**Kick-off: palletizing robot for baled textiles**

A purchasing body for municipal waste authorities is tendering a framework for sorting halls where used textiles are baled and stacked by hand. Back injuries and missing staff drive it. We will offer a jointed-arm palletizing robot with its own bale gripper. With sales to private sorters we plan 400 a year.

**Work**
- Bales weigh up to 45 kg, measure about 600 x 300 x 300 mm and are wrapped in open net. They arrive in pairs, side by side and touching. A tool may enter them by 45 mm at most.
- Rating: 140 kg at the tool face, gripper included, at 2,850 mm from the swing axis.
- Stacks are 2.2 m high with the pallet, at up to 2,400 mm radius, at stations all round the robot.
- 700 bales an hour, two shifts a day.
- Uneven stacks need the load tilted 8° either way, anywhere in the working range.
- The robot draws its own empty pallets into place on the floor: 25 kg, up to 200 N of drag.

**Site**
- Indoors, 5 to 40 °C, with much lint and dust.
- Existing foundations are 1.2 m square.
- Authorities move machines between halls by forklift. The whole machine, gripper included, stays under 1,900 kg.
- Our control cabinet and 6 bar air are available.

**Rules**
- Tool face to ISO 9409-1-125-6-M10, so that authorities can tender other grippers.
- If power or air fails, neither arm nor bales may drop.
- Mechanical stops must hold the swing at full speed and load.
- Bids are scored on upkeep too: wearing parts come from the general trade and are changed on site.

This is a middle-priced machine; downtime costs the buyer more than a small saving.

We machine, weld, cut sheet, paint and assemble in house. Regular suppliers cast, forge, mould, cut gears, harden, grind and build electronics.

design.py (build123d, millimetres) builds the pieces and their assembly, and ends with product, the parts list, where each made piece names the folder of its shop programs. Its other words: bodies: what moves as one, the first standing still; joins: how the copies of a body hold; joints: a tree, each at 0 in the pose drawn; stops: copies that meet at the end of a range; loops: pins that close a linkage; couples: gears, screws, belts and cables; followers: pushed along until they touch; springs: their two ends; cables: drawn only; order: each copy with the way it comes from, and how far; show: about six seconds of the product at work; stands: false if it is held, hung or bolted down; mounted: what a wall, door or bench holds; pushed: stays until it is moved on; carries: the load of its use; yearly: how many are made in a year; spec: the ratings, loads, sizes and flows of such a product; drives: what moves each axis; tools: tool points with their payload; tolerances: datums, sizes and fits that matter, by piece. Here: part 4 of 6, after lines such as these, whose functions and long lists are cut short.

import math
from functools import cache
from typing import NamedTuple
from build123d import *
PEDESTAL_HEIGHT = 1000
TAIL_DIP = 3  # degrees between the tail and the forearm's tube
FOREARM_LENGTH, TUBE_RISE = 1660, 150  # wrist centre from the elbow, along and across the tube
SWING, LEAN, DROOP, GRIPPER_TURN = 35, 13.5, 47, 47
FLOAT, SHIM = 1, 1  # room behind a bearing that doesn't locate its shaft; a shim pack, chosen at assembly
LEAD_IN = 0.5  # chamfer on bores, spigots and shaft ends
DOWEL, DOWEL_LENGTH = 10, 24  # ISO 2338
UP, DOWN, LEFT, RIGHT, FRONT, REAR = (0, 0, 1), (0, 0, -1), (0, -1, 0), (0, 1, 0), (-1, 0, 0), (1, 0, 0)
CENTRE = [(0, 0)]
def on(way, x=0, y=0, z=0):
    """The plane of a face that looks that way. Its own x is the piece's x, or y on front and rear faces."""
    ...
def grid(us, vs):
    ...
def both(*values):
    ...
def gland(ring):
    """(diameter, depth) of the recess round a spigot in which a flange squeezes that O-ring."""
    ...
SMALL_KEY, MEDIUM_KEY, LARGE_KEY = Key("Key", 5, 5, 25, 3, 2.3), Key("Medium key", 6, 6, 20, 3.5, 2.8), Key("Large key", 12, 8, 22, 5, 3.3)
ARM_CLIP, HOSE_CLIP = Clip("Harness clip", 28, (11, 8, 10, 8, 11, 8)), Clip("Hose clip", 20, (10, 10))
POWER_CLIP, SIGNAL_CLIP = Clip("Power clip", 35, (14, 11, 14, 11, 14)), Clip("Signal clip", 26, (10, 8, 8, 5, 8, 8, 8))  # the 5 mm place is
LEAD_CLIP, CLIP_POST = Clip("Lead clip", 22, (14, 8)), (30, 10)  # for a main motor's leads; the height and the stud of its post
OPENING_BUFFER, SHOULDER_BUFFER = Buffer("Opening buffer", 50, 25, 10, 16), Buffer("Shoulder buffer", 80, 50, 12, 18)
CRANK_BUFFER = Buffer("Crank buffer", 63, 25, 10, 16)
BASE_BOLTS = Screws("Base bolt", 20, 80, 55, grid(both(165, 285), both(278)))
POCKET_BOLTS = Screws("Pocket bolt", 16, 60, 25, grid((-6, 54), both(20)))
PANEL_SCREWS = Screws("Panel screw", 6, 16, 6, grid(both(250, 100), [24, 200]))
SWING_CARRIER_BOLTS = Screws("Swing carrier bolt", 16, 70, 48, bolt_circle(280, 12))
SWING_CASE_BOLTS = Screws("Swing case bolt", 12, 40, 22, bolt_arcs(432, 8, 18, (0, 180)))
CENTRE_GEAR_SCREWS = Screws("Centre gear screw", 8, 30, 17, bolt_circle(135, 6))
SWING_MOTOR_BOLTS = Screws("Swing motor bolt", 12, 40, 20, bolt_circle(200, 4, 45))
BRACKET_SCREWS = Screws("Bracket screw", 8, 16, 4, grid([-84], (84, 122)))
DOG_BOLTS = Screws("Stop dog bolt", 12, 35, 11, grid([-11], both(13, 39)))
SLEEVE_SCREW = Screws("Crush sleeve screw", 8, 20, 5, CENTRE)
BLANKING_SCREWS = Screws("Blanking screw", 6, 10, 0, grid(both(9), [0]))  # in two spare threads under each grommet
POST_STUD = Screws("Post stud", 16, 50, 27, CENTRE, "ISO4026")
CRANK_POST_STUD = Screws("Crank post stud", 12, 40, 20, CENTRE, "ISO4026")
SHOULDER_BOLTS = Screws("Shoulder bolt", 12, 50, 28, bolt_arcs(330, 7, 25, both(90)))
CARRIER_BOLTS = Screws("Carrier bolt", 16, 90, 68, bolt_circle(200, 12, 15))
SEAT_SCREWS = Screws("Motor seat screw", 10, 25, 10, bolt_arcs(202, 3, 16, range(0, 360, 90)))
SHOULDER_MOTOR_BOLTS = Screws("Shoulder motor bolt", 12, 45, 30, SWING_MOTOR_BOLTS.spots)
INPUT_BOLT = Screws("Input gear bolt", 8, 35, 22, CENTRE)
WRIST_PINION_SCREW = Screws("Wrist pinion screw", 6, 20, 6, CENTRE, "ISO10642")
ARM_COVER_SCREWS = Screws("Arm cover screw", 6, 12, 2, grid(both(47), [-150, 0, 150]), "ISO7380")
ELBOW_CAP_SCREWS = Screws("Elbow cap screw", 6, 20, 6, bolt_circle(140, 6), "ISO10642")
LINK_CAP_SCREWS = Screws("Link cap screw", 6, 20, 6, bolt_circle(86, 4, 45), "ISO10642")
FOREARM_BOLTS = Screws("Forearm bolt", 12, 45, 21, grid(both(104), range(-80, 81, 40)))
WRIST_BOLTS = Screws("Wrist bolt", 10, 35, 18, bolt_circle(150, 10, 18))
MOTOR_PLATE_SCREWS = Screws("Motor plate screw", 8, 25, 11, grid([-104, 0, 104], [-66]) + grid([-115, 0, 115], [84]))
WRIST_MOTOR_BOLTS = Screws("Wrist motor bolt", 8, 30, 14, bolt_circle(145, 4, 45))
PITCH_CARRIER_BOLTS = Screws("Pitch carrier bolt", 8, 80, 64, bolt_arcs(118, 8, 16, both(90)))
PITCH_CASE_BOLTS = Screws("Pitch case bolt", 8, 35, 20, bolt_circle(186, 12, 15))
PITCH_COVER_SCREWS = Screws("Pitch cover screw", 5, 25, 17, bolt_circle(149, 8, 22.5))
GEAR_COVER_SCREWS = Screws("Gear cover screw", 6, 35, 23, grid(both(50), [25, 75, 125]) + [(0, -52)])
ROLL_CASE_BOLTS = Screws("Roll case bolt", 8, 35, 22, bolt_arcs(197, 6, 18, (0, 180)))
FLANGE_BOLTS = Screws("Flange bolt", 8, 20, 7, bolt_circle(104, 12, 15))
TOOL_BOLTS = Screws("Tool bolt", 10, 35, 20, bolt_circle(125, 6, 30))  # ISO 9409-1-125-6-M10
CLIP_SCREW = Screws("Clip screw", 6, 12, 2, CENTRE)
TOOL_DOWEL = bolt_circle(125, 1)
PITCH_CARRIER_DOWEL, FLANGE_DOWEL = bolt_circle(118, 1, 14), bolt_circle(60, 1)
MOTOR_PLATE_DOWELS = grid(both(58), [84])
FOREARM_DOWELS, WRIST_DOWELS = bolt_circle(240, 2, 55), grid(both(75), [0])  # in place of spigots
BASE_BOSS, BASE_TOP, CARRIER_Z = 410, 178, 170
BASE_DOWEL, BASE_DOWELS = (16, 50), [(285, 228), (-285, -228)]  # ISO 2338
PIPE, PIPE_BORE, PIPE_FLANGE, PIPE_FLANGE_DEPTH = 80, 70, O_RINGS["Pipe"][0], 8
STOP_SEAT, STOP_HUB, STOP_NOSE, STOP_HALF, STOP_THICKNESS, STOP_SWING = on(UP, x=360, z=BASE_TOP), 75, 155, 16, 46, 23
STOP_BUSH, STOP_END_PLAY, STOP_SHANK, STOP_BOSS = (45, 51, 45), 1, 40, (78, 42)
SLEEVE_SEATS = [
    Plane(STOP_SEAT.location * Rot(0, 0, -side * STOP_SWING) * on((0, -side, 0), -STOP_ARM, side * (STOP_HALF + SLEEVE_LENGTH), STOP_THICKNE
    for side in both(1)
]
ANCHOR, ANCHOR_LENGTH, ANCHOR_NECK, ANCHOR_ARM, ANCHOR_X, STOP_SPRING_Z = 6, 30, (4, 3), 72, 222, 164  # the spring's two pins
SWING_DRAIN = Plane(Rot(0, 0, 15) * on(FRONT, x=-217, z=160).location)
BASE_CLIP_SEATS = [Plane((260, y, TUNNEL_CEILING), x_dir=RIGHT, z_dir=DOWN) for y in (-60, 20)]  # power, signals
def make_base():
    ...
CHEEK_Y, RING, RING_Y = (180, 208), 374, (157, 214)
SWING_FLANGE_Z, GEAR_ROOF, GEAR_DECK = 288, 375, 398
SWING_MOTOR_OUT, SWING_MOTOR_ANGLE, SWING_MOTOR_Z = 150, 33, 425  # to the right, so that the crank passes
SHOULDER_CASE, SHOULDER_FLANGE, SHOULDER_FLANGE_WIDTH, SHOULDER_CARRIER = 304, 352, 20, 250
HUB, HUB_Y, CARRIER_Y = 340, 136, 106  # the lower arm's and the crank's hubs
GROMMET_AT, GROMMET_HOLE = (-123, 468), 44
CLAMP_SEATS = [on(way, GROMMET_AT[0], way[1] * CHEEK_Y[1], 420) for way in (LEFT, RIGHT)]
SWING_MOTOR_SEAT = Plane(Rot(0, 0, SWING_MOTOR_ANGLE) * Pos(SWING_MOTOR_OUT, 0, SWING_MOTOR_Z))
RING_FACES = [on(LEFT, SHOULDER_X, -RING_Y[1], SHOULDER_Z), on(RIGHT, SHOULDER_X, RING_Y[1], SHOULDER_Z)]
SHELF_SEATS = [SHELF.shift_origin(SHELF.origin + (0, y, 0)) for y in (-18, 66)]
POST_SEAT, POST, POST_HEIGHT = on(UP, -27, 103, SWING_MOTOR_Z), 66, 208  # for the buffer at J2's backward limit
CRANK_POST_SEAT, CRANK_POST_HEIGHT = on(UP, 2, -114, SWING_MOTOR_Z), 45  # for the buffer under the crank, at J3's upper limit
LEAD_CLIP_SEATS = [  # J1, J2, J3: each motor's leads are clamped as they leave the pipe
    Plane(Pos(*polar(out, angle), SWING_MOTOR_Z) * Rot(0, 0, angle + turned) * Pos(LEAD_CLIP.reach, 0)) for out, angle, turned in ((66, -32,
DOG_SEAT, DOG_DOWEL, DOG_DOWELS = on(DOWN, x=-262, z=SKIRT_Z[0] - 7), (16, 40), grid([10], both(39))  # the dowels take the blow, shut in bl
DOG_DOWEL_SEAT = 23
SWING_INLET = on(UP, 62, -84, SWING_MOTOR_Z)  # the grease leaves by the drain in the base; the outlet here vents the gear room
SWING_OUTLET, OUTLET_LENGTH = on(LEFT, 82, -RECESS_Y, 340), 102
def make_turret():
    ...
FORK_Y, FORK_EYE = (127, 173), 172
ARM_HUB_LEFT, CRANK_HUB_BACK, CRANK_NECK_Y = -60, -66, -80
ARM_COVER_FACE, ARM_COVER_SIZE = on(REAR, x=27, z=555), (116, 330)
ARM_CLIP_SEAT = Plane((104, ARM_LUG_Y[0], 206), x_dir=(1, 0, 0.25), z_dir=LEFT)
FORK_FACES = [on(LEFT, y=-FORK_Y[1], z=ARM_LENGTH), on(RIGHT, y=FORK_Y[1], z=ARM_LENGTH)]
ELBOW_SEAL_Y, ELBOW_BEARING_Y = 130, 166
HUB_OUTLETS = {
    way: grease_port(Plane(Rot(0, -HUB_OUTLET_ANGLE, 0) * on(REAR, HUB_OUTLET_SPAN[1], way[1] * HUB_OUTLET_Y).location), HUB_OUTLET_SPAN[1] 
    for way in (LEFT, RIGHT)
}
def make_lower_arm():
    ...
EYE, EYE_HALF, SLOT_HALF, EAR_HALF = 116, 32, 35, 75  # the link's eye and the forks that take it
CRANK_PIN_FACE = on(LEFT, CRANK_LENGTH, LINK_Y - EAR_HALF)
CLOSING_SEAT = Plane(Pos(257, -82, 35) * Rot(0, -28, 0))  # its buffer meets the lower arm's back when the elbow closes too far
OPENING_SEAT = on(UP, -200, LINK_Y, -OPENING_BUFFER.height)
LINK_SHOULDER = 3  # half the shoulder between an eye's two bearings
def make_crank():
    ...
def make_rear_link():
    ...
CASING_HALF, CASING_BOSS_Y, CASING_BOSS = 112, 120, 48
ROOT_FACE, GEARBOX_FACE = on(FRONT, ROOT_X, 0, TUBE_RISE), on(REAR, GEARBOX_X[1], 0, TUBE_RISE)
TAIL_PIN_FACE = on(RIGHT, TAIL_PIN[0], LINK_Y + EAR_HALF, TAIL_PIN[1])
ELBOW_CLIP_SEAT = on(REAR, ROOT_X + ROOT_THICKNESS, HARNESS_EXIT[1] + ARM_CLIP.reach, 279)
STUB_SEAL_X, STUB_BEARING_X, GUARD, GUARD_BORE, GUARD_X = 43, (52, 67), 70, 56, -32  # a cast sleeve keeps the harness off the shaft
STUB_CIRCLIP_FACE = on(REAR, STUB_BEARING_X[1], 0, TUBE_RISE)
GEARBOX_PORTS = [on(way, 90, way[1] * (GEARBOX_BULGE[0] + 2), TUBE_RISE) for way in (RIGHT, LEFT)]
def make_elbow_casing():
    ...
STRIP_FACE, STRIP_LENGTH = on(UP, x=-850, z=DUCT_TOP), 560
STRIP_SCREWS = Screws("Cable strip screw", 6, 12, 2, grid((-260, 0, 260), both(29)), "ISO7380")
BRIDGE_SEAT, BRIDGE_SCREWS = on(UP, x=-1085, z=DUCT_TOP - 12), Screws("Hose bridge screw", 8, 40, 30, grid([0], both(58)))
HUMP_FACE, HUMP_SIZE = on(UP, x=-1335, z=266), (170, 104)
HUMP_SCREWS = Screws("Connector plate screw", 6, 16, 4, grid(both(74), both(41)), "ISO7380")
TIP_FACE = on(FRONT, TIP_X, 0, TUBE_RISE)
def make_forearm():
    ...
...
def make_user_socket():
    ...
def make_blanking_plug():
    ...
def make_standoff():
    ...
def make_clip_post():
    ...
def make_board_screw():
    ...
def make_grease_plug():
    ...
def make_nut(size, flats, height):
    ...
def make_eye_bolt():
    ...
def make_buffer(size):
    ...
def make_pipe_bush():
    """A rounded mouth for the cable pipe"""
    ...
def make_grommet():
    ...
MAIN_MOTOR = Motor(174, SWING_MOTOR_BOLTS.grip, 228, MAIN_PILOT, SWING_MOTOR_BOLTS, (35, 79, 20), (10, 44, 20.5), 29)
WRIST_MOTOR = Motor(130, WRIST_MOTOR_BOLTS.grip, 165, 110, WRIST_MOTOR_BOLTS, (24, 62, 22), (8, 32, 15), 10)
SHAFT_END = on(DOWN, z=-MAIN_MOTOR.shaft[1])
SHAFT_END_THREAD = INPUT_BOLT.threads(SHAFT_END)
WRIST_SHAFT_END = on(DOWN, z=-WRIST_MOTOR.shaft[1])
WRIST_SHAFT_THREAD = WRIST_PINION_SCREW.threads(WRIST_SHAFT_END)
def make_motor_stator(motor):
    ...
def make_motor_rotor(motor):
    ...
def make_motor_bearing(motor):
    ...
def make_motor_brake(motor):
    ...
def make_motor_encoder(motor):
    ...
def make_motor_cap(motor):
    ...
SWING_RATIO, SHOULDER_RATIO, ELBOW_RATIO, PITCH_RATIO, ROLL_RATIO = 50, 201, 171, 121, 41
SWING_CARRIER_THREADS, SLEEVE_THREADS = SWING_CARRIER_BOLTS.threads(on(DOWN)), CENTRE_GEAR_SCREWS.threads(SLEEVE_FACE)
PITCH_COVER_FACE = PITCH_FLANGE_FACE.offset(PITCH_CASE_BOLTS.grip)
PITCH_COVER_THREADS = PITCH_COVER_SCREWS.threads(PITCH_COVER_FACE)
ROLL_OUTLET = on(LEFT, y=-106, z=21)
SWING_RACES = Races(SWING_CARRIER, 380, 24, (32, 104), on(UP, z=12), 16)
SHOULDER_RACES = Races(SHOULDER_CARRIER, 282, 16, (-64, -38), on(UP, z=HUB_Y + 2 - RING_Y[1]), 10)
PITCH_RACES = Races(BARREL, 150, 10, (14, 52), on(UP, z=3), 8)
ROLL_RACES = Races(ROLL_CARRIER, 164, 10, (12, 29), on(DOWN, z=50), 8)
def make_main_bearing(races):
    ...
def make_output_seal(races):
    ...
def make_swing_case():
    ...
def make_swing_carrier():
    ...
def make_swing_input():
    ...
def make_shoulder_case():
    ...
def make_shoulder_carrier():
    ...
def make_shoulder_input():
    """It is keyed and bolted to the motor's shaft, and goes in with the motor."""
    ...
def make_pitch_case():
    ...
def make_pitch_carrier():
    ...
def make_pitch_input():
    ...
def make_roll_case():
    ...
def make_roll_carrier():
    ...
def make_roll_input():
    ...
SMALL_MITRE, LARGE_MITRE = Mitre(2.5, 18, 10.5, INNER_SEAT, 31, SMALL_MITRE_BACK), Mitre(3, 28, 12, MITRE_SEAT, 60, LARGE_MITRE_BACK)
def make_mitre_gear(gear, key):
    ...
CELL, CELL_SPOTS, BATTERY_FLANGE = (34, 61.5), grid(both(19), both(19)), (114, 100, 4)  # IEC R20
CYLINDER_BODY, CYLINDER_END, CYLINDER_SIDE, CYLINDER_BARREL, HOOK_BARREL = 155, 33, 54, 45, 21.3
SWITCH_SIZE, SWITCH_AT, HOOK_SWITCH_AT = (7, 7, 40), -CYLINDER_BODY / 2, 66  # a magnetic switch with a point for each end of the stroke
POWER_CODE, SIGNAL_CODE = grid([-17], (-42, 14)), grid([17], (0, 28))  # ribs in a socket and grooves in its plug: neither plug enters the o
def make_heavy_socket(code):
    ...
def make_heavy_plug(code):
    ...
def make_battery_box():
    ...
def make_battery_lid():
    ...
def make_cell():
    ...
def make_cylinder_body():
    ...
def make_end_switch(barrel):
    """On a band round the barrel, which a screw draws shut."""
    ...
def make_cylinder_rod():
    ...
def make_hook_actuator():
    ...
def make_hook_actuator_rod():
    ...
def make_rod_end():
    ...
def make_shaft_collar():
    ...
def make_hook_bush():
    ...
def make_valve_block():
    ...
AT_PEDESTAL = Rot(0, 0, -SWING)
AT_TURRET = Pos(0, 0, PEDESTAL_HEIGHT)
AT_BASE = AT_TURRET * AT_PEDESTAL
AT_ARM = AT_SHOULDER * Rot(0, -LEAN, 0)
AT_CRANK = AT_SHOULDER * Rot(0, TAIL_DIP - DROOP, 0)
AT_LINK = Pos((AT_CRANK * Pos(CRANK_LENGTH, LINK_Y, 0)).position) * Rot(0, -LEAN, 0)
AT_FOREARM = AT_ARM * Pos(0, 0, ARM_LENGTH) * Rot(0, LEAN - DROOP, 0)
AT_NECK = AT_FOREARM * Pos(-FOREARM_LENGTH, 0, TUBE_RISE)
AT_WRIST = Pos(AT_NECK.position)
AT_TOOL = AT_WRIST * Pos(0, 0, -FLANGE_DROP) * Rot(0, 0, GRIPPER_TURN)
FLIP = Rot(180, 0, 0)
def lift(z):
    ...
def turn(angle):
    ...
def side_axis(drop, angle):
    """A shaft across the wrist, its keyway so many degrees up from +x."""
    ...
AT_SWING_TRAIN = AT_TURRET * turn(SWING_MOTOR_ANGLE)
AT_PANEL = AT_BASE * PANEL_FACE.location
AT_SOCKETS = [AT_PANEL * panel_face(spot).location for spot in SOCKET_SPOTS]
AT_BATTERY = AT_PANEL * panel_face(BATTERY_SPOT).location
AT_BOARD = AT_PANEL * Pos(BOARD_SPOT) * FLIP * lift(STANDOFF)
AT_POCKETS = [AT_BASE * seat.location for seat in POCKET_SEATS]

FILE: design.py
AT_RINGS = [AT_TURRET * face.location for face in RING_FACES]  # left: J3, right: J2
AT_MAIN_MOTORS = [AT_TURRET * SWING_MOTOR_SEAT.location, AT_RINGS[1] * lift(SEAT_SCREWS.grip) * turn(90), AT_RINGS[0] * lift(SEAT_SCREWS.grip) * turn(-90)]
AT_MAIN_ROTORS = [AT_MAIN_MOTORS[0] * turn(180 / SWING_PINION.teeth), *[ring * lift(SEAT_SCREWS.grip) for ring in AT_RINGS[::-1]]]
AT_SWING_PINION = AT_MAIN_ROTORS[0] * lift(-MAIN_MOTOR.shaft[2] - SWING_PINION.bore[0][1])
AT_HUBS = [AT_CRANK * on(LEFT, y=-CARRIER_Y).location, AT_ARM * on(RIGHT, y=CARRIER_Y).location]
AT_FORK = [AT_ARM * face.location for face in FORK_FACES]
AT_PINS = [AT_CRANK * CRANK_PIN_FACE.location * lift(-EAR_HALF), AT_FOREARM * TAIL_PIN_FACE.location * lift(-EAR_HALF)]
AT_EYES = [pin * side for pin in AT_PINS for side in (Location(), FLIP)]
AT_ROOT, AT_TIP, AT_GEARBOX, AT_HUMP = (AT_FOREARM * face.location for face in (ROOT_FACE, TIP_FACE, GEARBOX_FACE, HUMP_FACE))
AT_WRIST_MOTORS = [AT_GEARBOX * seat.location * turn(90) for seat in WRIST_MOTOR_SEATS]  # left: J4, right: J5
AT_WRIST_ROTORS = [AT_GEARBOX * seat.location * turn(180 / WRIST_PINION.teeth) for seat in WRIST_MOTOR_SEATS]
AT_WRIST_PINIONS = [rotor * lift(-WRIST_MOTOR.shaft[2]) * way for rotor, way in zip(AT_WRIST_ROTORS, (lift(-WRIST_PINION.bore[0][1]), FLIP))]
AT_SHAFTS = AT_NECK * Plane((0, 0, 0), x_dir=LEFT, z_dir=REAR).location
AT_CROSS = [side_axis(drop, 90 + DROOP) for drop in (0, LAY_DROP)]
AT_IDLER = side_axis(LAY_DROP / 2, 270 - DROOP + 180 / IDLER_GEAR.teeth)
AT_IDLER_SPACERS = [AT_IDLER * lift(SIDE_WALL_Y[1] + z) for z in (0, IDLER_STACK / 2)]
AT_PITCH_CARRIER, AT_PITCH_CASE = (frame * BARREL_FACE.location for frame in (AT_NECK, AT_WRIST))
AT_PITCH_INPUT = AT_PITCH_CARRIER * turn(180 / LARGE_MITRE.teeth)
AT_PITCH_COVER, AT_GEAR_COVER = AT_PITCH_CASE * PITCH_COVER_FACE.location, AT_WRIST * SIDE_FACE.location
AT_ROLL = AT_WRIST * lift(ROLL_SEAT_Z) * FLIP
AT_ROLL_INPUT = AT_ROLL * turn(DROOP - 90 - 180 / SMALL_MITRE.teeth)
AT_GRIPPER_PLATE = AT_TOOL * lift(-GRIPPER_PLATE[2])
AT_SIDE = AT_TOOL * Plane.YZ.location  # the side plates' outline, midway between them
AT_SIDES = [AT_SIDE * end.location for end in bar_ends(GRIPPER_HALF)]
AT_CROSS_PLATES = [AT_TOOL * on(LEFT, y=head + CROSS_PLATE / 2).location for head in HEADS_AT]
AT_GUIDES = [AT_SIDE * Pos(head, 0) for head in HEADS_AT]
AT_ROWS = [AT_SIDE * row_plane(head, side).location for side in (1, -1) for head in HEADS_AT]  # two cylinders push the first two, one the others
AT_TINE_BARS = [row * lift(-TINE_BAR_BACK) for row in AT_ROWS]
AT_CYLINDERS = [row * Pos(x, 0, -CYLINDER_BACK) for row, xs in zip(AT_ROWS, [both(CYLINDER_X)] * 2 + [[0]] * 2) for x in xs]
AT_MOUNTS, AT_CYLINDER_BEAMS = [cylinder * turn(angle) for cylinder, angle in zip(AT_CYLINDERS, (180, 0, 180, 0))], AT_CYLINDERS[4:]
AT_BEAM = AT_SIDE * Pos(BEAM_AT)
AT_HOOKS = AT_BEAM * Pos(-HOOK_SHAFT_OUT, 0, 0)
AT_BEAM_ENDS = [AT_BEAM * end.location for end in bar_ends(BEAM_LENGTH / 2)]
AT_PIVOTS = [AT_SIDE * on(DOWN, *spot, LEVER_X).location for spot in (HOOK_PIVOT, LEVER_PIN)]
AT_ACTUATOR = AT_SIDE * Plane((*HOOK_PIVOT, LEVER_X - PIVOT_SPACER - PIVOT_EYE / 2), x_dir=DOWN, z_dir=Vector(LEVER_PIN) - Vector(HOOK_PIVOT)).location
AT_VALVES = AT_CROSS_PLATES[0] * VALVE_SEAT.location
AT_STOP, AT_DOG = AT_BASE * STOP_SEAT.location, AT_TURRET * DOG_SEAT.location
AT_POST = AT_TURRET * POST_SEAT.location * lift(BRACKET_SCREWS.grip)
AT_SLEEVES = [AT_BASE * seat.location for seat in SLEEVE_SEATS]
AT_ANCHORS = [AT_BASE * on(way, x, z=STOP_SPRING_Z).location for way, x in ((UP, ANCHOR_X), (DOWN, STOP_SEAT.origin.X - ANCHOR_ARM))]
AT_STOP_SPRING = AT_ANCHORS[0] * on(REAR, -SPRING_HOOK).location
AT_CRANK_POST, AT_CLIP_POSTS = AT_TURRET * CRANK_POST_SEAT.location, [AT_TURRET * seat.location for seat in LEAD_CLIP_SEATS]
AT_BUFFERS = {
    OPENING_BUFFER: [AT_CRANK * OPENING_SEAT.location],
    SHOULDER_BUFFER: [*[AT_TURRET * seat.location for seat in SHELF_SEATS], AT_POST * STOP_POST_TOP.location, AT_CRANK_POST * CRANK_POST_TOP.location],
    CRANK_BUFFER: [AT_CRANK * CLOSING_SEAT.location],
}
AT_SHOULDER_PORTS = [ring * Pos(SHOULDER_INLET) for ring in AT_RINGS], [link * HUB_OUTLETS[way].plane.location for link, way in ((AT_CRANK, LEFT), (AT_ARM, RIGHT))]
AT_NIPPLES, AT_PLUGS = (
    [AT_TURRET * swing.location, *shoulders, AT_FOREARM * gearbox.location, AT_NECK * body.location, AT_GEAR_COVER * Pos(*gears, GEAR_COVER), roll]
    for swing, shoulders, gearbox, body, gears, roll in zip(
        (SWING_INLET, SWING_OUTLET), AT_SHOULDER_PORTS, GEARBOX_PORTS, (BODY_INLET, BODY_OUTLET), GEAR_PORTS, (AT_WRIST * HOUSING_INLET.location, AT_ROLL * ROLL_OUTLET.location))
)
AT_PLUGS += [AT_PITCH_COVER * PITCH_PORT.location, AT_BASE * SWING_DRAIN.location]
AT_CLIPS = [
    *[(size, AT_BASE * seat.location) for size, seat in zip((POWER_CLIP, SIGNAL_CLIP), BASE_CLIP_SEATS)],
    (ARM_CLIP, AT_TURRET * lift(SWING_MOTOR_Z) * BRACKET_CLIP_SEAT.location), (ARM_CLIP, AT_ARM * ARM_CLIP_SEAT.location),
    (ARM_CLIP, AT_FOREARM * ELBOW_CLIP_SEAT.location), (HOSE_CLIP, AT_GRIPPER_PLATE * HOSE_CLIP_SEAT.location),
    *[(LEAD_CLIP, post * lift(CLIP_POST[0])) for post in AT_CLIP_POSTS],
]
AT_EARTH = AT_PANEL * panel_face(EARTH_SCREW.spots[0]).location

KEYED = [(AT_SHAFTS, ROLL_SPINDLE_KEYS[:1] + PITCH_SPINDLE_KEYS + SHAFT_STUB_KEYS), *[(shaft, CROSS_SHAFT_KEYS) for shaft in AT_CROSS], (AT_SHAFTS, INNER_SHAFT_KEYS)]
DOWELLED = [(AT_ROOT, FOREARM_DOWELS), (AT_TIP, WRIST_DOWELS), (AT_GEARBOX, MOTOR_PLATE_DOWELS)]
SPIGOTED = [(AT_PITCH_CARRIER, CENTRE + PITCH_CARRIER_DOWEL), (AT_TOOL * lift(TOOL_FLANGE.inside[0][1] + DOWEL_LENGTH / 2) * FLIP, CENTRE + FLANGE_DOWEL)]
AT_DOWELS = [face * Pos(*spots[0], -DOWEL_LENGTH / 2) for face, spots in (*DOWELLED, (AT_TOOL, TOOL_DOWEL))]
AT_DIAMOND_PINS = [face * Plane(Vector(pin), x_dir=Vector(pin) - Vector(locator)).location for face, (locator, pin) in DOWELLED + SPIGOTED]
AT_BEARINGS = {
    "6820": [AT_TURRET * lift(GEAR_ROOF)],
    "6217": [AT_ARM * on(LEFT, y=CRANK_HUB_BACK).location],
    "6012": [AT_SHAFTS * lift(NECK_BEARING_X[1] - back) for back in (36, 18)],
    "6005": [AT_SHAFTS * lift(ROLL_BEARING_AT[0])],
    "6008": [AT_SHAFTS * lift(FOREARM_LENGTH + STUB_BEARING_X[0])],
    "6906": [AT_GEARBOX],
    "6205": [shaft * lift(CROSS_BEARING_Y[1] - back) for shaft in AT_CROSS for back in (30, 15)],
    "6813": [AT_CROSS[0] * lift(SIDE_WALL_Y[1] - 10)],
    "6000": [spacer * lift(IDLER_SPACER) for spacer in AT_IDLER_SPACERS],
    "30212": [face * lift(ELBOW_BEARING_Y - FORK_Y[1]) * FLIP for face in AT_FORK],
    "30208": [eye * lift(LINK_SHOULDER) for eye in AT_EYES],
}


def placed(piece, places):
    return [place * piece for place in places]


def main_bearings(races, frame):
    return placed(make_main_bearing(races), [frame * lift(z) for z in races.heights])


def o_rings(name, faces):
    return placed(make_o_ring(name), [face * lift(-gland(name)[1] / 2) for face in faces])


def keys(key):
    return [shaft * seat.plane.offset(-seat.depth).location * make_key(key) for shaft, seats in KEYED for seat in seats if seat.length == key.length]


def clips(size):
    return placed(make_clip(size), [place for other, place in AT_CLIPS if other is size])


def buffers(size):
    return placed(make_buffer(size), AT_BUFFERS[size])


def steadies(part):
    return placed(make_steady_bearing(part), [AT_SHAFTS * lift(z) for z in STEADIES_AT])


def rings(number, ring):
    return placed((make_taper_bearing if number in TAPER_BEARINGS else make_ball_bearing)(number, ring), AT_BEARINGS[number])


if __name__ == "__main__":
    rail_z = PEDESTAL_HEIGHT - BASE_SEAT.origin.Z - SIDE_RAIL[1] / 2
    assembly = Compound(children=[
        AT_PEDESTAL * make_floor_plate(),  # Floor plate-1
        *placed(make_pedestal_leg(), [AT_PEDESTAL * Pos(x, y, FLOOR_PLATE[2]) for x, y in grid(both(LEG_AT[0]), both(LEG_AT[1]))]),  # Pedestal leg
        *placed(make_side_rail(), [AT_PEDESTAL * on(REAR, -SIDE_RAIL[3] / 2, y, rail_z).location for y in both(LEG_AT[1])]),  # Side rail
        *placed(make_end_rail(), [AT_PEDESTAL * on(RIGHT, x, -END_RAIL[3] / 2, rail_z).location for x in both(LEG_AT[0])]),  # End rail
        *placed(make_pedestal_panel(), [AT_PEDESTAL * on(way, way[0] * (LEG_AT[0] + 12), 0, FLOOR_PLATE[2] + PEDESTAL_PANEL[1] / 2).location for way in (FRONT, REAR)]),  # Pedestal panel
        AT_BASE * lift(-BASE_SEAT.origin.Z) * make_top_plate(),  # Top plate-1
        *placed(make_dowel(*BASE_DOWEL[::-1]), [AT_BASE * Pos(x, y, -BASE_DOWEL[1] / 2) for x, y in BASE_DOWELS]),  # Base dowel

        AT_BASE * make_base(),  # Base-1
        *BASE_BOLTS.fitted(AT_BASE),  # Base bolt
        *placed(make_pocket_plate(), AT_POCKETS),  # Pocket plate
        *placed(make_fork_pocket(), [seat * on(RIGHT, FORK_POCKET_OUT, -FORK_POCKET[3] / 2, POCKET_BOLTS.grip + FORK_POCKET[1] / 2).location for seat in AT_POCKETS]),  # Fork pocket
        *POCKET_BOLTS.fitted(*AT_POCKETS),  # Pocket bolt
        *placed(make_eye_bolt(), [seat * Pos(EYE_BOLT_OUT, 0, POCKET_BOLTS.grip) for seat in AT_POCKETS]),  # Eye bolt
        AT_STOP * make_swing_stop(),  # Swing stop-1
        AT_STOP * lift(LEAD_IN) * sleeve(*STOP_BUSH),  # Stop bush-1
        AT_STOP * make_stop_pivot(),  # Stop pivot-1
        *placed(make_spring_anchor(), AT_ANCHORS),  # Spring anchor
        AT_STOP_SPRING * make_stop_spring(),  # Stop spring-1
        *placed(make_crush_sleeve(), AT_SLEEVES),  # Crush sleeve
        *SLEEVE_SCREW.fitted(*AT_SLEEVES),  # Crush sleeve screw
        AT_DOG * make_stop_dog(),  # Stop dog-1
        *DOG_BOLTS.fitted(AT_DOG),  # Stop dog bolt
        *placed(make_dowel(*DOG_DOWEL[::-1]), [AT_DOG * Pos(u, v, -DOG_DOWEL_SEAT) for u, v in DOG_DOWELS]),  # Stop dog dowel
        AT_PANEL * make_connector_panel(),  # Connector panel-1
        *PANEL_SCREWS.fitted(AT_PANEL),  # Panel screw
        AT_SOCKETS[0] * make_heavy_socket(POWER_CODE),  # Heavy socket-1
        AT_SOCKETS[0] * make_heavy_plug(POWER_CODE),  # Heavy plug-1
        AT_SOCKETS[1] * make_heavy_socket(SIGNAL_CODE),  # Signal socket-1
        AT_SOCKETS[1] * make_heavy_plug(SIGNAL_CODE),  # Signal plug-1
        *SOCKET_SCREWS.fitted(*AT_SOCKETS),  # Socket screw
        AT_BATTERY * make_battery_box(),  # Battery box-1
        AT_BATTERY * make_battery_lid(),  # Battery lid-1
        *placed(make_cell(), [AT_BATTERY * Pos(u, v, BATTERY_FLANGE[2] - CELL[1]) for u, v in CELL_SPOTS]),  # Cell
        *BATTERY_SCREWS.fitted(AT_BATTERY),  # Battery lid screw
        AT_BOARD * make_battery_board(),  # Battery board-1
        *placed(make_standoff(), [AT_BOARD * Pos(u, v, -STANDOFF) for u, v in BOARD_HOLES]),  # Standoff
        *placed(make_board_screw(), [AT_BOARD * Pos(u, v, BOARD[2]) for u, v in BOARD_HOLES]),  # Board screw
        *EARTH_SCREW.fitted(AT_PANEL * panel_face().location),  # Earth screw
        AT_EARTH * make_earth_lug(),  # Earth lug-1
        *clips(POWER_CLIP),  # Power clip
        *clips(SIGNAL_CLIP),  # Signal clip
        *clips(ARM_CLIP),  # Harness clip
        *clips(HOSE_CLIP),  # Hose clip
        *clips(LEAD_CLIP),  # Lead clip
        *placed(make_clip_post(), AT_CLIP_POSTS),  # Clip post
        *CLIP_SCREW.fitted(*[place for _, place in AT_CLIPS]),  # Clip screw
        AT_CLIPS[2][1] * FLIP * lift(BRACKET_SCREWS.grip) * make_nut(6, 10, 5.2),  # Clip nut-1
        *placed(make_air_fitting(), [*[AT_PANEL * panel_face(spot).location for spot in AIR_SPOTS], AT_HUMP * Pos(*HUMP_AIR_SPOT, HUMP_SCREWS.grip)]),  # Air fitting
        *placed(make_user_socket(), [AT_PANEL * panel_face(USER_SPOT).location, AT_HUMP * Pos(*HUMP_USER_SPOT, HUMP_SCREWS.grip)]),  # User socket

        AT_BASE * lift(CARRIER_Z - PIPE_FLANGE_DEPTH) * make_cable_pipe(),  # Cable pipe-1
        *o_rings("Pipe", [AT_BASE * lift(CARRIER_Z)]),  # Pipe O-ring
        *o_rings("Swing carrier", [AT_BASE * lift(CARRIER_Z)]),  # Swing carrier O-ring
        AT_BASE * lift(PIPE_TOP) * make_pipe_bush(),  # Pipe bush-1
        AT_BASE * lift(CARRIER_Z) * make_swing_carrier(),  # Swing reducer carrier-1
        AT_TURRET * lift(CARRIER_Z) * make_swing_case(),  # Swing reducer case-1
        AT_SWING_TRAIN * lift(CARRIER_Z) * make_swing_input(),  # Swing reducer input-1
        *main_bearings(SWING_RACES, AT_TURRET * lift(CARRIER_Z)),  # Swing reducer bearing
        AT_TURRET * lift(CARRIER_Z) * SWING_RACES.seal.location * make_output_seal(SWING_RACES),  # Swing output seal-1
        *SWING_CARRIER_BOLTS.fitted(AT_BASE * lift(CARRIER_Z) * FLIP),  # Swing carrier bolt
        *SWING_CASE_BOLTS.fitted(AT_TURRET * lift(SWING_FLANGE_Z) * FLIP),  # Swing case bolt
        AT_SWING_TRAIN * lift(CENTRE_GEAR_Z) * make_centre_gear(),  # Centre gear-1
        *CENTRE_GEAR_SCREWS.fitted(AT_SWING_TRAIN * lift(CENTRE_GEAR_Z + SLEEVE_SPIGOT)),  # Centre gear screw
        *rings("6820", "inner"),  # Bearing 6820 inner
        *rings("6820", "outer"),  # Bearing 6820 outer
        AT_TURRET * make_turret(),  # Turret-1
        *o_rings("Swing", [AT_TURRET * lift(SWING_FLANGE_Z) * FLIP]),  # Swing O-ring
        AT_TURRET * lift(SWING_MOTOR_Z - 1) * FLIP * make_lip_seal(*LARGE_SEAL),  # Large seal-1
        AT_SWING_PINION * make_swing_pinion(),  # Swing pinion-1
        AT_MAIN_ROTORS[0] * SHAFT_END.location * make_pinion_cap(),  # Pinion cap-1
        *o_rings("Main motor", AT_MAIN_MOTORS),  # Main motor O-ring
        *placed(make_motor_stator(MAIN_MOTOR), AT_MAIN_MOTORS),  # Main motor stator
        *placed(make_motor_rotor(MAIN_MOTOR), AT_MAIN_ROTORS),  # Main motor rotor
        *placed(make_motor_bearing(MAIN_MOTOR), [motor * lift(z) for motor in AT_MAIN_MOTORS for z in MAIN_MOTOR.bearing_heights]),  # Main motor bearing
        *placed(make_motor_brake(MAIN_MOTOR), AT_MAIN_MOTORS),  # Main motor brake
        *placed(make_motor_encoder(MAIN_MOTOR), AT_MAIN_MOTORS),  # Main motor encoder
        *placed(make_motor_cap(MAIN_MOTOR), AT_MAIN_MOTORS),  # Main motor cap
        *SWING_MOTOR_BOLTS.fitted(AT_MAIN_MOTORS[0]),  # Swing motor bolt
        AT_TURRET * lift(SWING_MOTOR_Z) * make_harness_bracket(),  # Harness bracket-1
        *BRACKET_SCREWS.fitted(AT_TURRET * lift(SWING_MOTOR_Z)),  # Bracket screw
        *placed(make_grease_nipple(), AT_NIPPLES),  # Grease nipple
        AT_POST * make_stop_post(),  # Stop post-1
        *POST_STUD.fitted(AT_TURRET * POST_SEAT.location),  # Post stud
        AT_CRANK_POST * make_crank_post(),  # Crank post-1
        *CRANK_POST_STUD.fitted(AT_CRANK_POST),  # Crank post stud
        *buffers(OPENING_BUFFER),  # Opening buffer
        *buffers(SHOULDER_BUFFER),  # Shoulder buffer
        *buffers(CRANK_BUFFER),  # Crank buffer
        *placed(make_grommet(), [AT_TURRET * on(way, GROMMET_AT[0], way[1] * CHEEK_Y[1], GROMMET_AT[1]).location for way in (LEFT, RIGHT)]),  # Grommet
        *BLANKING_SCREWS.fitted(*[AT_TURRET * seat.location for seat in CLAMP_SEATS]),  # Blanking screw

        AT_RINGS[1] * make_shoulder_case(),  # Shoulder reducer case-1
        AT_RINGS[1] * turn(-LEAN) * make_shoulder_carrier(),  # Shoulder reducer carrier-1
        AT_RINGS[1] * make_shoulder_input(),  # Shoulder reducer input-1
        *main_bearings(SHOULDER_RACES, AT_RINGS[1]),  # Shoulder reducer bearing
        AT_RINGS[1] * SHOULDER_RACES.seal.location * make_output_seal(SHOULDER_RACES),  # Shoulder output seal-1
        AT_RINGS[0] * make_shoulder_case(),  # Elbow reducer case-1
        AT_RINGS[0] * turn(DROOP - TAIL_DIP) * make_shoulder_carrier(),  # Elbow reducer carrier-1
        AT_RINGS[0] * make_shoulder_input(),  # Elbow reducer input-1
        *main_bearings(SHOULDER_RACES, AT_RINGS[0]),  # Elbow reducer bearing
        AT_RINGS[0] * SHOULDER_RACES.seal.location * make_output_seal(SHOULDER_RACES),  # Elbow output seal-1
        *CARRIER_BOLTS.fitted(*AT_HUBS),  # Carrier bolt
        *o_rings("Carrier", AT_HUBS),  # Carrier O-ring
        *placed(make_o_ring("Shoulder"), [ring * lift(-2) for ring in AT_RINGS]),  # Shoulder O-ring
        *o_rings("Motor seat", AT_RINGS),  # Motor seat O-ring
        *placed(make_shoulder_plate(), AT_RINGS),  # Shoulder plate
        *SHOULDER_BOLTS.fitted(*[ring * lift(-SHOULDER_FLANGE_WIDTH) for ring in AT_RINGS]),  # Shoulder bolt
        *placed(make_motor_seat(), AT_RINGS),  # Motor seat
        *SEAT_SCREWS.fitted(*AT_RINGS),  # Motor seat screw
        *SHOULDER_MOTOR_BOLTS.fitted(*AT_RINGS),  # Shoulder motor bolt
        *INPUT_BOLT.fitted(*[rotor * SHAFT_END.location for rotor in AT_MAIN_ROTORS]),  # Input gear bolt
        AT_ARM * make_lower_arm(),  # Lower arm-1
        AT_ARM * ARM_COVER_FACE.location * make_arm_cover(),  # Arm cover-1
        *ARM_COVER_SCREWS.fitted(AT_ARM * ARM_COVER_FACE.location),  # Arm cover screw
        AT_CRANK * make_crank(),  # Crank-1
        *rings("6217", "inner"),  # Bearing 6217 inner
        *rings("6217", "outer"),  # Bearing 6217 outer

        AT_LINK * make_rear_link(),  # Rear link-1
        *placed(make_link_pin(), AT_PINS),  # Link pin
        *placed(make_link_collar(), [pin * lift(-SLOT_HALF) for pin in AT_PINS]),  # Link collar
        *rings("30208", "inner"),  # Bearing 30208 inner
        *rings("30208", "outer"),  # Bearing 30208 outer
        *placed(make_lip_seal(*LINK_SEAL), [eye * lift(EYE_HALF) * FLIP for eye in AT_EYES]),  # Link seal
        *placed(make_flat_ring("Link shim"), [pin * lift(EAR_HALF - SHIM) for pin in AT_PINS]),  # Link shim
        *placed(make_link_cap(), [pin * lift(EAR_HALF) for pin in AT_PINS]),  # Link cap
        *LINK_CAP_SCREWS.fitted(*[pin * lift(EAR_HALF) for pin in AT_PINS]),  # Link cap screw
        AT_FOREARM * on(LEFT).location * make_elbow_pin(),  # Elbow pin-1
        AT_FORK[1] * lift(CASING_BOSS_Y - FORK_Y[1]) * make_elbow_collar(),  # Elbow collar-1
        *placed(make_lip_seal(*LARGE_SEAL), [face * lift(ELBOW_SEAL_Y - FORK_Y[1]) for face in AT_FORK]),  # Large seal
        *rings("30212", "inner"),  # Bearing 30212 inner
        *rings("30212", "outer"),  # Bearing 30212 outer
        *placed(make_flat_ring("Elbow shim"), [face * lift(ELBOW_BEARING_Y - FORK_Y[1]) for face in AT_FORK]),  # Elbow shim
        *placed(make_elbow_cap(), AT_FORK),  # Elbow cap
        *ELBOW_CAP_SCREWS.fitted(*AT_FORK),  # Elbow cap screw

        AT_FOREARM * make_elbow_casing(),  # Elbow casing-1
        AT_FOREARM * make_forearm(),  # Forearm-1
        *FOREARM_BOLTS.fitted(AT_ROOT),  # Forearm bolt
        *placed(make_dowel(), AT_DOWELS),  # Dowel
        *placed(make_diamond_pin(), AT_DIAMOND_PINS),  # Diamond pin
        AT_FOREARM * STRIP_FACE.location * make_cable_strip(),  # Cable strip-1
        *STRIP_SCREWS.fitted(AT_FOREARM * STRIP_FACE.location),  # Cable strip screw
        AT_HUMP * make_connector_plate(),  # Connector plate-1
        *HUMP_SCREWS.fitted(AT_HUMP),  # Connector plate screw
        AT_HUMP * Pos(*HUMP_SPARE_SPOT, HUMP_SCREWS.grip) * make_blanking_plug(),  # Blanking plug-1
        AT_FOREARM * BRIDGE_SEAT.location * on(REAR, -HOSE_BRIDGE[1] / 2).location * make_hose_bridge(),  # Hose bridge-1
        *BRIDGE_SCREWS.fitted(AT_FOREARM * BRIDGE_SEAT.location),  # Hose bridge screw
        AT_GEARBOX * make_motor_plate(),  # Motor plate-1
        *MOTOR_PLATE_SCREWS.fitted(AT_GEARBOX),  # Motor plate screw
        *placed(make_motor_stator(WRIST_MOTOR), AT_WRIST_MOTORS),  # Wrist motor stator
        *placed(make_motor_rotor(WRIST_MOTOR), AT_WRIST_ROTORS),  # Wrist motor rotor
        *placed(make_motor_bearing(WRIST_MOTOR), [motor * lift(z) for motor in AT_WRIST_MOTORS for z in WRIST_MOTOR.bearing_heights]),  # Wrist motor bearing
        *placed(make_motor_brake(WRIST_MOTOR), AT_WRIST_MOTORS),  # Wrist motor brake
        *placed(make_motor_encoder(WRIST_MOTOR), AT_WRIST_MOTORS),  # Wrist motor encoder
        *placed(make_motor_cap(WRIST_MOTOR), AT_WRIST_MOTORS),  # Wrist motor cap
        *WRIST_MOTOR_BOLTS.fitted(*AT_WRIST_MOTORS),  # Wrist motor bolt
        *o_rings("Wrist motor", AT_WRIST_MOTORS),  # Wrist motor O-ring
        *placed(make_wrist_pinion(), AT_WRIST_PINIONS),  # Wrist pinion
        *placed(make_end_washer(), [rotor * WRIST_SHAFT_END.location for rotor in AT_WRIST_ROTORS]),  # End washer
        *WRIST_PINION_SCREW.fitted(*[rotor * WRIST_SHAFT_END.location for rotor in AT_WRIST_ROTORS]),  # Wrist pinion screw
        AT_SHAFTS * lift(PITCH_WHEEL_AT) * make_pitch_wheel(),  # Pitch wheel-1
        AT_SHAFTS * lift(ROLL_WHEEL_AT) * make_roll_wheel(),  # Roll wheel-1
        AT_SHAFTS * make_shaft_stub(),  # Shaft stub-1
        AT_SHAFTS * make_outer_shaft(),  # Outer shaft-1
        AT_SHAFTS * make_inner_shaft(),  # Inner shaft-1
        *steadies("inner"),  # Steady bearing inner
        *steadies("outer"),  # Steady bearing outer
        *steadies("ring"),  # Steady bearing ring
        *COLLAR_SCREW.fitted(*[AT_SHAFTS * lift(z) * COLLAR_THREAD.plane.location for z in STEADIES_AT]),  # Locking collar screw
        AT_SHAFTS * lift(FOREARM_LENGTH + STUB_BEARING_X[1]) * make_flat_ring("Wheel spacer"),  # Wheel spacer-1
        AT_SHAFTS * lift(FOREARM_LENGTH + STUB_SEAL_X) * make_lip_seal(*SHAFT_SEAL),  # Shaft seal-1
        AT_SHAFTS * lift(STUB_END - ROD_SEAL[2]) * make_lip_seal(*ROD_SEAL),  # Rod seal-1
        AT_FOREARM * STUB_CIRCLIP_FACE.location * make_circlip(68),  # Circlip 68-1
        *rings("6008", "inner"),  # Bearing 6008 inner
        *rings("6008", "outer"),  # Bearing 6008 outer
        *rings("6906", "inner"),  # Bearing 6906 inner
        *rings("6906", "outer"),  # Bearing 6906 outer
        *keys(SMALL_KEY),  # Key
        *keys(MEDIUM_KEY),  # Medium key
        *keys(LARGE_KEY),  # Large key

        AT_NECK * make_wrist_body(),  # Wrist body-1
        *WRIST_BOLTS.fitted(AT_TIP),  # Wrist bolt
        AT_SHAFTS * make_pitch_spindle(),  # Pitch spindle-1
        AT_SHAFTS * make_roll_spindle(),  # Roll spindle-1
        *rings("6012", "inner"),  # Bearing 6012 inner
        *rings("6012", "outer"),  # Bearing 6012 outer
        *rings("6005", "inner"),  # Bearing 6005 inner
        *rings("6005", "outer"),  # Bearing 6005 outer

        AT_SHAFTS * lift(NEEDLE_END - NEEDLE_BEARING[2]) * make_needle_bearing("cup"),  # Needle bearing cup-1
        AT_SHAFTS * lift(NEEDLE_END - NEEDLE_BEARING[2]) * make_needle_bearing("needles"),  # Needle bearing needles-1
        AT_SHAFTS * lift(ROLL_SEAL_AT + SPINDLE_SEAL[2]) * FLIP * make_lip_seal(*SPINDLE_SEAL),  # Spindle seal-1
        AT_SHAFTS * lift(NECK_SEAL_X + NECK_SEAL[2]) * FLIP * make_lip_seal(*NECK_SEAL),  # Neck seal-1
        AT_SHAFTS * lift(ROLL_BEARING_AT[1]) * make_circlip(47),  # Circlip 47-1
        AT_NECK * NECK_CIRCLIP_FACE.location * make_circlip(95),  # Circlip 95-1
        AT_SHAFTS * lift(SMALL_MITRE_BACK) * make_flat_ring("Mitre shim"),  # Mitre shim-1
        AT_SHAFTS * lift(LARGE_MITRE_BACK) * make_flat_ring("Mitre washer"),  # Mitre washer-1
        *placed(make_mitre_gear(LARGE_MITRE, LARGE_KEY), [AT_SHAFTS, AT_PITCH_INPUT * lift(BARREL_Y[0])]),  # Large mitre gear
        *placed(make_mitre_gear(SMALL_MITRE, SMALL_KEY), [AT_SHAFTS, *AT_CROSS, AT_ROLL_INPUT * lift(-LAY_RISE)]),  # Small mitre gear
        AT_PITCH_CARRIER * make_pitch_carrier(),  # Pitch reducer carrier-1
        AT_PITCH_CASE * make_pitch_case(),  # Pitch reducer case-1
        AT_PITCH_INPUT * make_pitch_input(),  # Pitch reducer input-1
        *main_bearings(PITCH_RACES, AT_PITCH_CASE),  # Pitch reducer bearing
        AT_PITCH_CASE * PITCH_RACES.seal.location * make_output_seal(PITCH_RACES),  # Pitch output seal-1
        *PITCH_CARRIER_BOLTS.fitted(AT_PITCH_CARRIER),  # Pitch carrier bolt
        *PITCH_CASE_BOLTS.fitted(AT_WRIST * PITCH_FACE.location),  # Pitch case bolt
        AT_PITCH_COVER * make_pitch_cover(),  # Pitch cover-1
        *PITCH_COVER_SCREWS.fitted(AT_PITCH_COVER),  # Pitch cover screw
        AT_WRIST * make_wrist_housing(),  # Wrist housing-1
        AT_CROSS[0] * lift(SIDE_WALL_Y[0]) * make_seal_sleeve(),  # Seal sleeve-1
        AT_CROSS[0] * lift(PIVOT_SEAL_Y) * make_lip_seal(*PIVOT_SEAL),  # Pivot seal-1
        *rings("6813", "inner"),  # Bearing 6813 inner
        *rings("6813", "outer"),  # Bearing 6813 outer
        *placed(make_cross_shaft(), AT_CROSS),  # Cross shaft
        *rings("6205", "inner"),  # Bearing 6205 inner
        *rings("6205", "outer"),  # Bearing 6205 outer
        *placed(make_circlip(52), [shaft * lift(CROSS_BEARING_Y[1]) for shaft in AT_CROSS]),  # Circlip 52
        *placed(make_side_gear(), [shaft * lift(CROSS_BEARING_Y[1]) for shaft in AT_CROSS]),  # Side gear
        AT_IDLER_SPACERS[0] * make_idler_pin(),  # Idler pin-1
        *placed(make_flat_ring("Idler spacer"), AT_IDLER_SPACERS),  # Idler spacer
        AT_IDLER_SPACERS[0] * lift(IDLER_SPACER) * make_idler_gear(),  # Idler gear-1
        *rings("6000", "inner"),  # Bearing 6000 inner
        *rings("6000", "outer"),  # Bearing 6000 outer
        AT_GEAR_COVER * make_gear_cover(),  # Gear cover-1
        *GEAR_COVER_SCREWS.fitted(AT_GEAR_COVER),  # Gear cover screw
        *placed(make_flat_ring("Sealing ring"), AT_PLUGS),  # Sealing ring
        *placed(make_grease_plug(), [port * lift(FLAT_RINGS["Sealing ring"][2]) for port in AT_PLUGS]),  # Grease plug
        AT_ROLL * make_roll_case(),  # Roll reducer case-1
        AT_ROLL * turn(-GRIPPER_TURN) * make_roll_carrier(),  # Roll reducer carrier-1
        AT_ROLL_INPUT * make_roll_input(),  # Roll reducer input-1
        *main_bearings(ROLL_RACES, AT_ROLL),  # Roll reducer bearing
        AT_ROLL * ROLL_RACES.seal.location * make_output_seal(ROLL_RACES),  # Roll output seal-1
        *ROLL_CASE_BOLTS.fitted(AT_WRIST * ROLL_FACE.location),  # Roll case bolt
        AT_TOOL * make_tool_flange(),  # Tool flange-1
        *FLANGE_BOLTS.fitted(AT_TOOL * lift(FLANGE_WEB) * FLIP),  # Flange bolt

        AT_GRIPPER_PLATE * make_gripper_plate(),  # Gripper plate-1
        *TOOL_BOLTS.fitted(AT_TOOL * FLIP),  # Tool bolt
        *placed(make_cross_plate(), AT_CROSS_PLATES),  # Cross plate
        *TOP_SCREWS.fitted(*[AT_GRIPPER_PLATE * seat.location for seat in TOP_SEATS]),  # Cross plate screw
        *placed(make_side_plate(), [AT_SIDE * lift(z) for z in (-FRAME_SIDE, GRIPPER_HALF)]),  # Side plate
        *FRAME_SCREWS.fitted(*[place * end.location for end in between_the_sides(CROSS_PLATE) for place in AT_CROSS_PLATES]),  # Frame screw
        *placed(make_guide_plate(), AT_GUIDES),  # Guide plate
        *GUIDE_SCREWS.fitted(*[guide * seat.location for guide in AT_GUIDES for seat in GUIDE_SEATS]),  # Guide screw
        *placed(make_tine_bar(), AT_TINE_BARS),  # Tine bar
        *placed(make_tine(), [place * Pos(u, v, TINE_BAR[2] - TINE_SEAT) for place in AT_TINE_BARS for u, v in TINE_SPOTS]),  # Tine
        *placed(make_cylinder_mount(), AT_MOUNTS),  # Cylinder mount
        *MOUNT_SCREWS.fitted(*[mount * MOUNT_EDGE.location for mount in AT_MOUNTS]),  # Cylinder mount screw
        *placed(make_cylinder_beam(), AT_CYLINDER_BEAMS),  # Cylinder beam
        *CYLINDER_BEAM_SCREWS.fitted(*[place * end.location for place in AT_CYLINDER_BEAMS for end in between_the_sides(CYLINDER_BEAM[2])]),  # Cylinder beam screw
        *placed(make_cylinder_body(), AT_CYLINDERS),  # Cylinder body
        *placed(make_cylinder_rod(), AT_CYLINDERS),  # Cylinder rod
        *placed(make_end_switch(CYLINDER_BARREL), [cylinder * lift(SWITCH_AT) for cylinder in AT_CYLINDERS]),  # Cylinder switch
        *placed(sleeve(*ROD_WASHER), [cylinder * lift(ROD_SHOULDER + ROD_NUT) for cylinder in AT_CYLINDERS]),  # Rod washer
        *placed(make_floating_nut(), [cylinder * lift(CYLINDER_BACK - TINE_BAR_BACK) for cylinder in AT_CYLINDERS]),  # Floating nut
        *CYLINDER_SCREWS.fitted(*AT_MOUNTS),  # Cylinder screw
        *MIDDLE_SCREWS.fitted(*AT_CYLINDER_BEAMS),  # Middle cylinder screw
        *placed(make_nut(12, 18, ROD_NUT), [cylinder * lift(ROD_SHOULDER) for cylinder in AT_CYLINDERS]),  # Rod nut
        AT_BEAM * make_hook_beam(),  # Hook beam-1
        *BEAM_SCREWS.fitted(*[AT_BEAM * seat.location for seat in BEAM_SEATS]),  # Beam screw
        *placed(make_hook_bracket(), AT_BEAM_ENDS),  # Hook bracket
        *HOOK_BRACKET_SCREWS.fitted(*AT_BEAM_ENDS),  # Hook bracket screw
        *placed(make_hook_bush(), [end * Pos(-HOOK_SHAFT_OUT, 0, 0) for end in AT_BEAM_ENDS]),  # Hook bush
        AT_HOOKS * make_hook_shaft(),  # Hook shaft-1
        *placed(make_pallet_hook(), [AT_HOOKS * lift(x - HOOK_WIDTH / 2) for x in HOOK_XS]),  # Pallet hook
        *HOOK_SCREW.fitted(*[AT_HOOKS * seat.location for seat in HOOK_SEATS]),  # Hook screw
        AT_ACTUATOR * make_hook_actuator(),  # Hook actuator body-1
        AT_ACTUATOR * make_hook_actuator_rod(),  # Hook actuator rod-1
        AT_ACTUATOR * lift(HOOK_SWITCH_AT) * make_end_switch(HOOK_BARREL),  # Hook actuator switch-1
        AT_ACTUATOR * lift(HOOK_ROD_START + HOOK_ROD_LENGTH / 2) * make_hook_rod(),  # Hook rod-1
        *placed(make_nut(8, 13, 4), [AT_ACTUATOR * lift(HOOK_ROD_START + z) for z in (-4, HOOK_ROD_LENGTH)]),  # Hook rod nut
        AT_ACTUATOR * lift(HOOK_REACH) * make_rod_end(),  # Rod end-1
        AT_HOOKS * lift(LEVER_X) * make_hook_lever(),  # Hook lever-1
        AT_SIDE * lift(LEVER_X) * make_hook_post(),  # Hook post-1
        *HOOK_POST_SCREWS.fitted(AT_SIDE * lift(-FRAME_SIDE)),  # Hook post screw
        *placed(make_flat_ring("Pivot spacer"), AT_PIVOTS),  # Pivot spacer
        *placed(make_shoulder_screw(PIVOT, PIVOT_SPACER + PIVOT_EYE, 6, 11, 13, 5.5), AT_PIVOTS),  # Pivot screw
        *placed(make_shaft_collar(), [end * Pos(-HOOK_SHAFT_OUT, 0, HOOK_BRACKET_SCREWS.grip + 0.1) for end in AT_BEAM_ENDS]),  # Shaft collar
        AT_VALVES * make_valve_block(),  # Valve block-1
        *VALVE_SCREWS.fitted(AT_VALVES),  # Valve screw
    ])

# ---------------------------------------------------------------- Parts list

YELLOW, GREY, BLACK, RED = "#f2c40f paint", "#46484a paint", "#17181a paint", "#c4232b plastic"
IRON, CAST_ALUMINIUM, ALUMINIUM, ACETAL = "ductile iron", "aluminium A356", "aluminium 6061-T6", "acetal (POM)"
MILD, S355, C45, PIN_STEEL, GEAR_STEEL = "mild steel S235", "structural steel S355", "steel C45", "alloy steel 42CrMo4", "case-hardening steel 16MnCr5"
MADE = [
    (MILD, BLACK, ["Floor plate", "Pedestal leg", "Side rail", "End rail", "Pedestal panel", "Top plate", "Fork pocket"]),
    (S355, BLACK, ["Pocket plate"]),
    (IRON, GREY, ["Base"]),
    (IRON, YELLOW, ["Turret", "Lower arm", "Crank", "Rear link", "Wrist housing"]),
    (CAST_ALUMINIUM, YELLOW, ["Elbow casing", "Forearm", "Wrist body"]),
    (ALUMINIUM, YELLOW, ["Motor plate", "Pitch cover", "Gear cover"]),
    (MILD, YELLOW, ["Shoulder plate", "Motor seat", "Harness bracket", "Arm cover", "Cable strip", "Connector plate", "Stop post", "Crank post"]),
    (MILD, GREY, ["Connector panel", "Elbow cap"]),
    (MILD, "blackened steel", ["Link cap", "Cable pipe", "Crush sleeve"]),
    (C45, "blackened steel", ["Tool flange", "Floating nut"]),
    (C45, "steel", ["Outer shaft", "Inner shaft", "Pinion cap"]),
    (PIN_STEEL, "blackened steel", ["Link pin", "Swing stop", "Stop dog", "Stop pivot"]),
    (PIN_STEEL, "steel", ["Elbow pin", "Elbow collar", "Link collar", "Cross shaft", "Idler pin"]),
    (GEAR_STEEL, "steel", ["Centre gear", "Swing pinion", "Wrist pinion", "Pitch wheel", "Roll wheel", "Side gear", "Idler gear", "Pitch spindle", "Roll spindle", "Shaft stub"]),
    (GEAR_STEEL, "ground steel", ["Seal sleeve"]),
    (ACETAL, "white plastic", ["Guide plate"]),
    ("FR4", "green plastic", ["Battery board"]),
    (ALUMINIUM, GREY, ["Gripper plate", "Cross plate", "Side plate", "Tine bar", "Cylinder beam", "Hook beam", "Hook bracket", "Hook lever", "Hook post", "Hose bridge"]),
    (ALUMINIUM, "anodised aluminium", ["Cylinder mount", "Pallet hook", "Hook rod"]),
    ("stainless steel 304", "stainless steel", ["Tine", "Hook shaft"]),
    ("spring steel", "blackened steel", ["Stop spring"]),
]
SCREW_PATTERNS = [
    BASE_BOLTS, POCKET_BOLTS, PANEL_SCREWS, SOCKET_SCREWS, BATTERY_SCREWS, EARTH_SCREW, SWING_CARRIER_BOLTS, SWING_CASE_BOLTS, CENTRE_GEAR_SCREWS,
    SWING_MOTOR_BOLTS, BRACKET_SCREWS, SHOULDER_BOLTS, CARRIER_BOLTS, SEAT_SCREWS, SHOULDER_MOTOR_BOLTS, ARM_COVER_SCREWS,
    ELBOW_CAP_SCREWS, LINK_CAP_SCREWS, FOREARM_BOLTS, STRIP_SCREWS, HUMP_SCREWS, MOTOR_PLATE_SCREWS, WRIST_MOTOR_BOLTS, WRIST_BOLTS,
    PITCH_CARRIER_BOLTS, PITCH_CASE_BOLTS, PITCH_COVER_SCREWS, GEAR_COVER_SCREWS, ROLL_CASE_BOLTS, FLANGE_BOLTS, TOOL_BOLTS, FRAME_SCREWS,
    TOP_SCREWS, GUIDE_SCREWS, MOUNT_SCREWS, CYLINDER_SCREWS, MIDDLE_SCREWS, CYLINDER_BEAM_SCREWS, BEAM_SCREWS, HOOK_BRACKET_SCREWS, HOOK_SCREW,
    HOOK_POST_SCREWS, VALVE_SCREWS, WRIST_PINION_SCREW, CLIP_SCREW, INPUT_BOLT, DOG_BOLTS, POST_STUD, BLANKING_SCREWS, COLLAR_SCREW,
    SLEEVE_SCREW, CRANK_POST_STUD, BRIDGE_SCREWS,
]
MOTOR_PARTS = {  # share of the mass, material, finish
    "stator": (0.58, "steel", "#1c1d1f paint"), "rotor": (0.24, "steel", "steel"), "brake": (0.12, "steel", "steel"),
    "encoder": (0.015, "aluminium", "black plastic"), "cap": (0.025, "aluminium", RED), "bearing": (0.01, "bearing steel 100Cr6", "ground steel"),
}
REDUCER_PARTS = {  # material, finish
    "case": ("hardened alloy steel", "blackened steel"), "carrier": ("hardened alloy steel", "blackened steel"), "input": ("hardened alloy steel", "steel"),
    "bearing": ("bearing steel 100Cr6", "ground steel"),
}
RACES = {"Swing": SWING_RACES, "Shoulder": SHOULDER_RACES, "Elbow": SHOULDER_RACES, "Pitch": PITCH_RACES, "Roll": ROLL_RACES}
LIP_SEALS = {
    "Large seal": LARGE_SEAL, "Link seal": LINK_SEAL, "Shaft seal": SHAFT_SEAL, "Neck seal": NECK_SEAL, "Spindle seal": SPINDLE_SEAL, "Rod seal": ROD_SEAL,
    "Pivot seal": PIVOT_SEAL, **{f"{name} output seal": races.seal_size for name, races in RACES.items()},
}


def bought(name, grams, material="steel", finish="steel", threads=()):
    return {"bought": name, "grams": round(grams, 1), "material": material, "finish": finish, **({"threads": threads} if threads else {})}


def stud(size, pitch, length, start=0):
    return [{"male": True, "d": size, "pitch": pitch, "from": [0, 0, start], "to": [0, 0, start - length]}]


def threads_of(holes):
    size, depth = holes.steps[0]
    ends = [[list(holes.plane.from_local_coords((u, v, z))) for z in (0, -depth)] for u, v in holes.spots]
    return [{"male": False, "d": size, "pitch": holes.pitch, "from": mouth, "to": floor} for mouth, floor in ends]


def motor_pieces(name, motor, sold_as, **holes):
    return {
        f"{name} {part}": bought(sold_as, 1000 * motor.kilograms * share, material, finish, part in holes and threads_of(holes[part]))
        for part, (share, material, finish) in MOTOR_PARTS.items()
    }


def reducer_pieces(name, sold_as, kilograms, **holes):
    return {
        f"{name} reducer {part}": bought(sold_as, 1000 * mass, *REDUCER_PARTS[part], part in holes and threads_of(holes[part]))
        for part, mass in zip(REDUCER_PARTS, kilograms)
    }


def bearing_piece(number, ring):
    if number in STORE_BEARINGS:
        return {"bought": f"BEARING {number}"}
    bore, outside, width, grams = {**BALL_BEARINGS, **TAPER_BEARINGS}[number]
    kind = "taper roller" if number in TAPER_BEARINGS else "sealed deep groove ball"
    return bought(f"{kind} bearing {number}, {bore} x {outside} x {width}", grams / 2, "bearing steel 100Cr6", "ground steel")


HEAVY_CONNECTOR = "modular heavy-duty connector, size 24B, coded, latched hood, pins on the robot: 9 x 70 A, 6 x 40 A, 12 x 10 A and earth, 500 V"
SIGNAL_CONNECTOR = "screened heavy-duty connector, size 24B, coded, latched hood, sockets on the robot: 64 x 10 A and earth, for 24 V signals"
BATTERY_BOX = "panel battery box for four D cells, with lid and contact springs"
AIR_CYLINDER = "double-acting air cylinder with flow controls, piloted check valves and a two-point end switch on a band clamp, bore 40, stroke 50, 754 N at 6 bar"
HOOK_ACTUATOR = "round double-acting air cylinder with flow controls, rear eye and a two-point end switch on a band clamp, bore 20, stroke 50, 188 N at 6 bar"
VALVE_TERMINAL = "valve terminal with three bistable 5/2 double-solenoid air valves, 24 V 1.5 W a coil, inlet check valve, pressure switch, fieldbus node and 16 inputs"
NEEDLE_UNIT = "needle roller bearing with a drawn cup, HK2016, 20 x 26 x 16, C 12.3 kN"
STEADY_UNIT = "sealed insert ball bearing with rubber damping ring and eccentric locking collar, {} x {} x {}".format(*STEADY_BEARING)
PIECES = {
    **{name: {"folder": name.lower().replace(" ", "_"), "material": material, "finish": finish} for material, finish, names in MADE for name in names},
    **{s.name: {"bought": f"{s.standard} M{s.size}x{s.length}", "finish": "blackened steel"} for s in SCREW_PATTERNS},
    **{f"Bearing {number} {ring}": bearing_piece(number, ring) for number in AT_BEARINGS for ring in ("inner", "outer")},
    **{name: bought(f"rotary shaft seal {d} x {rim} x {w}, type A, nbr", rim * w / 16, "rubber NBR", "black rubber") for name, (d, rim, w) in LIP_SEALS.items()},
    **motor_pieces("Main motor", MAIN_MOTOR, "AC servo motor 200 V 5.5 kW, 30 N m, 4000 rpm, 174 flange, with 42 N m brake and absolute encoder", rotor=SHAFT_END_THREAD),
    **motor_pieces("Wrist motor", WRIST_MOTOR, "AC servo motor 200 V 2 kW, 9.5 N m, 5000 rpm, 130 flange, with 12 N m brake and absolute encoder", rotor=WRIST_SHAFT_THREAD),
    **reducer_pieces("Swing", f"hollow cycloidal reducer RV-400C class, {SWING_RATIO}:1, 4000 N m", (31, 52, 8, 3.5), carrier=SWING_CARRIER_THREADS, input=SLEEVE_THREADS),
    **reducer_pieces("Shoulder", f"cycloidal reducer RV-500N class, {SHOULDER_RATIO}:1, 4900 N m", (17, 32, 1.2, 1.5)),
    **reducer_pieces("Elbow", f"cycloidal reducer RV-500N class, {ELBOW_RATIO}:1, 4900 N m", (17, 32, 1.2, 1.5)),
    **reducer_pieces("Pitch", f"cycloidal reducer RV-80N class, {PITCH_RATIO}:1, 800 N m", (3.8, 6, 0.8, 0.2), case=PITCH_COVER_THREADS),
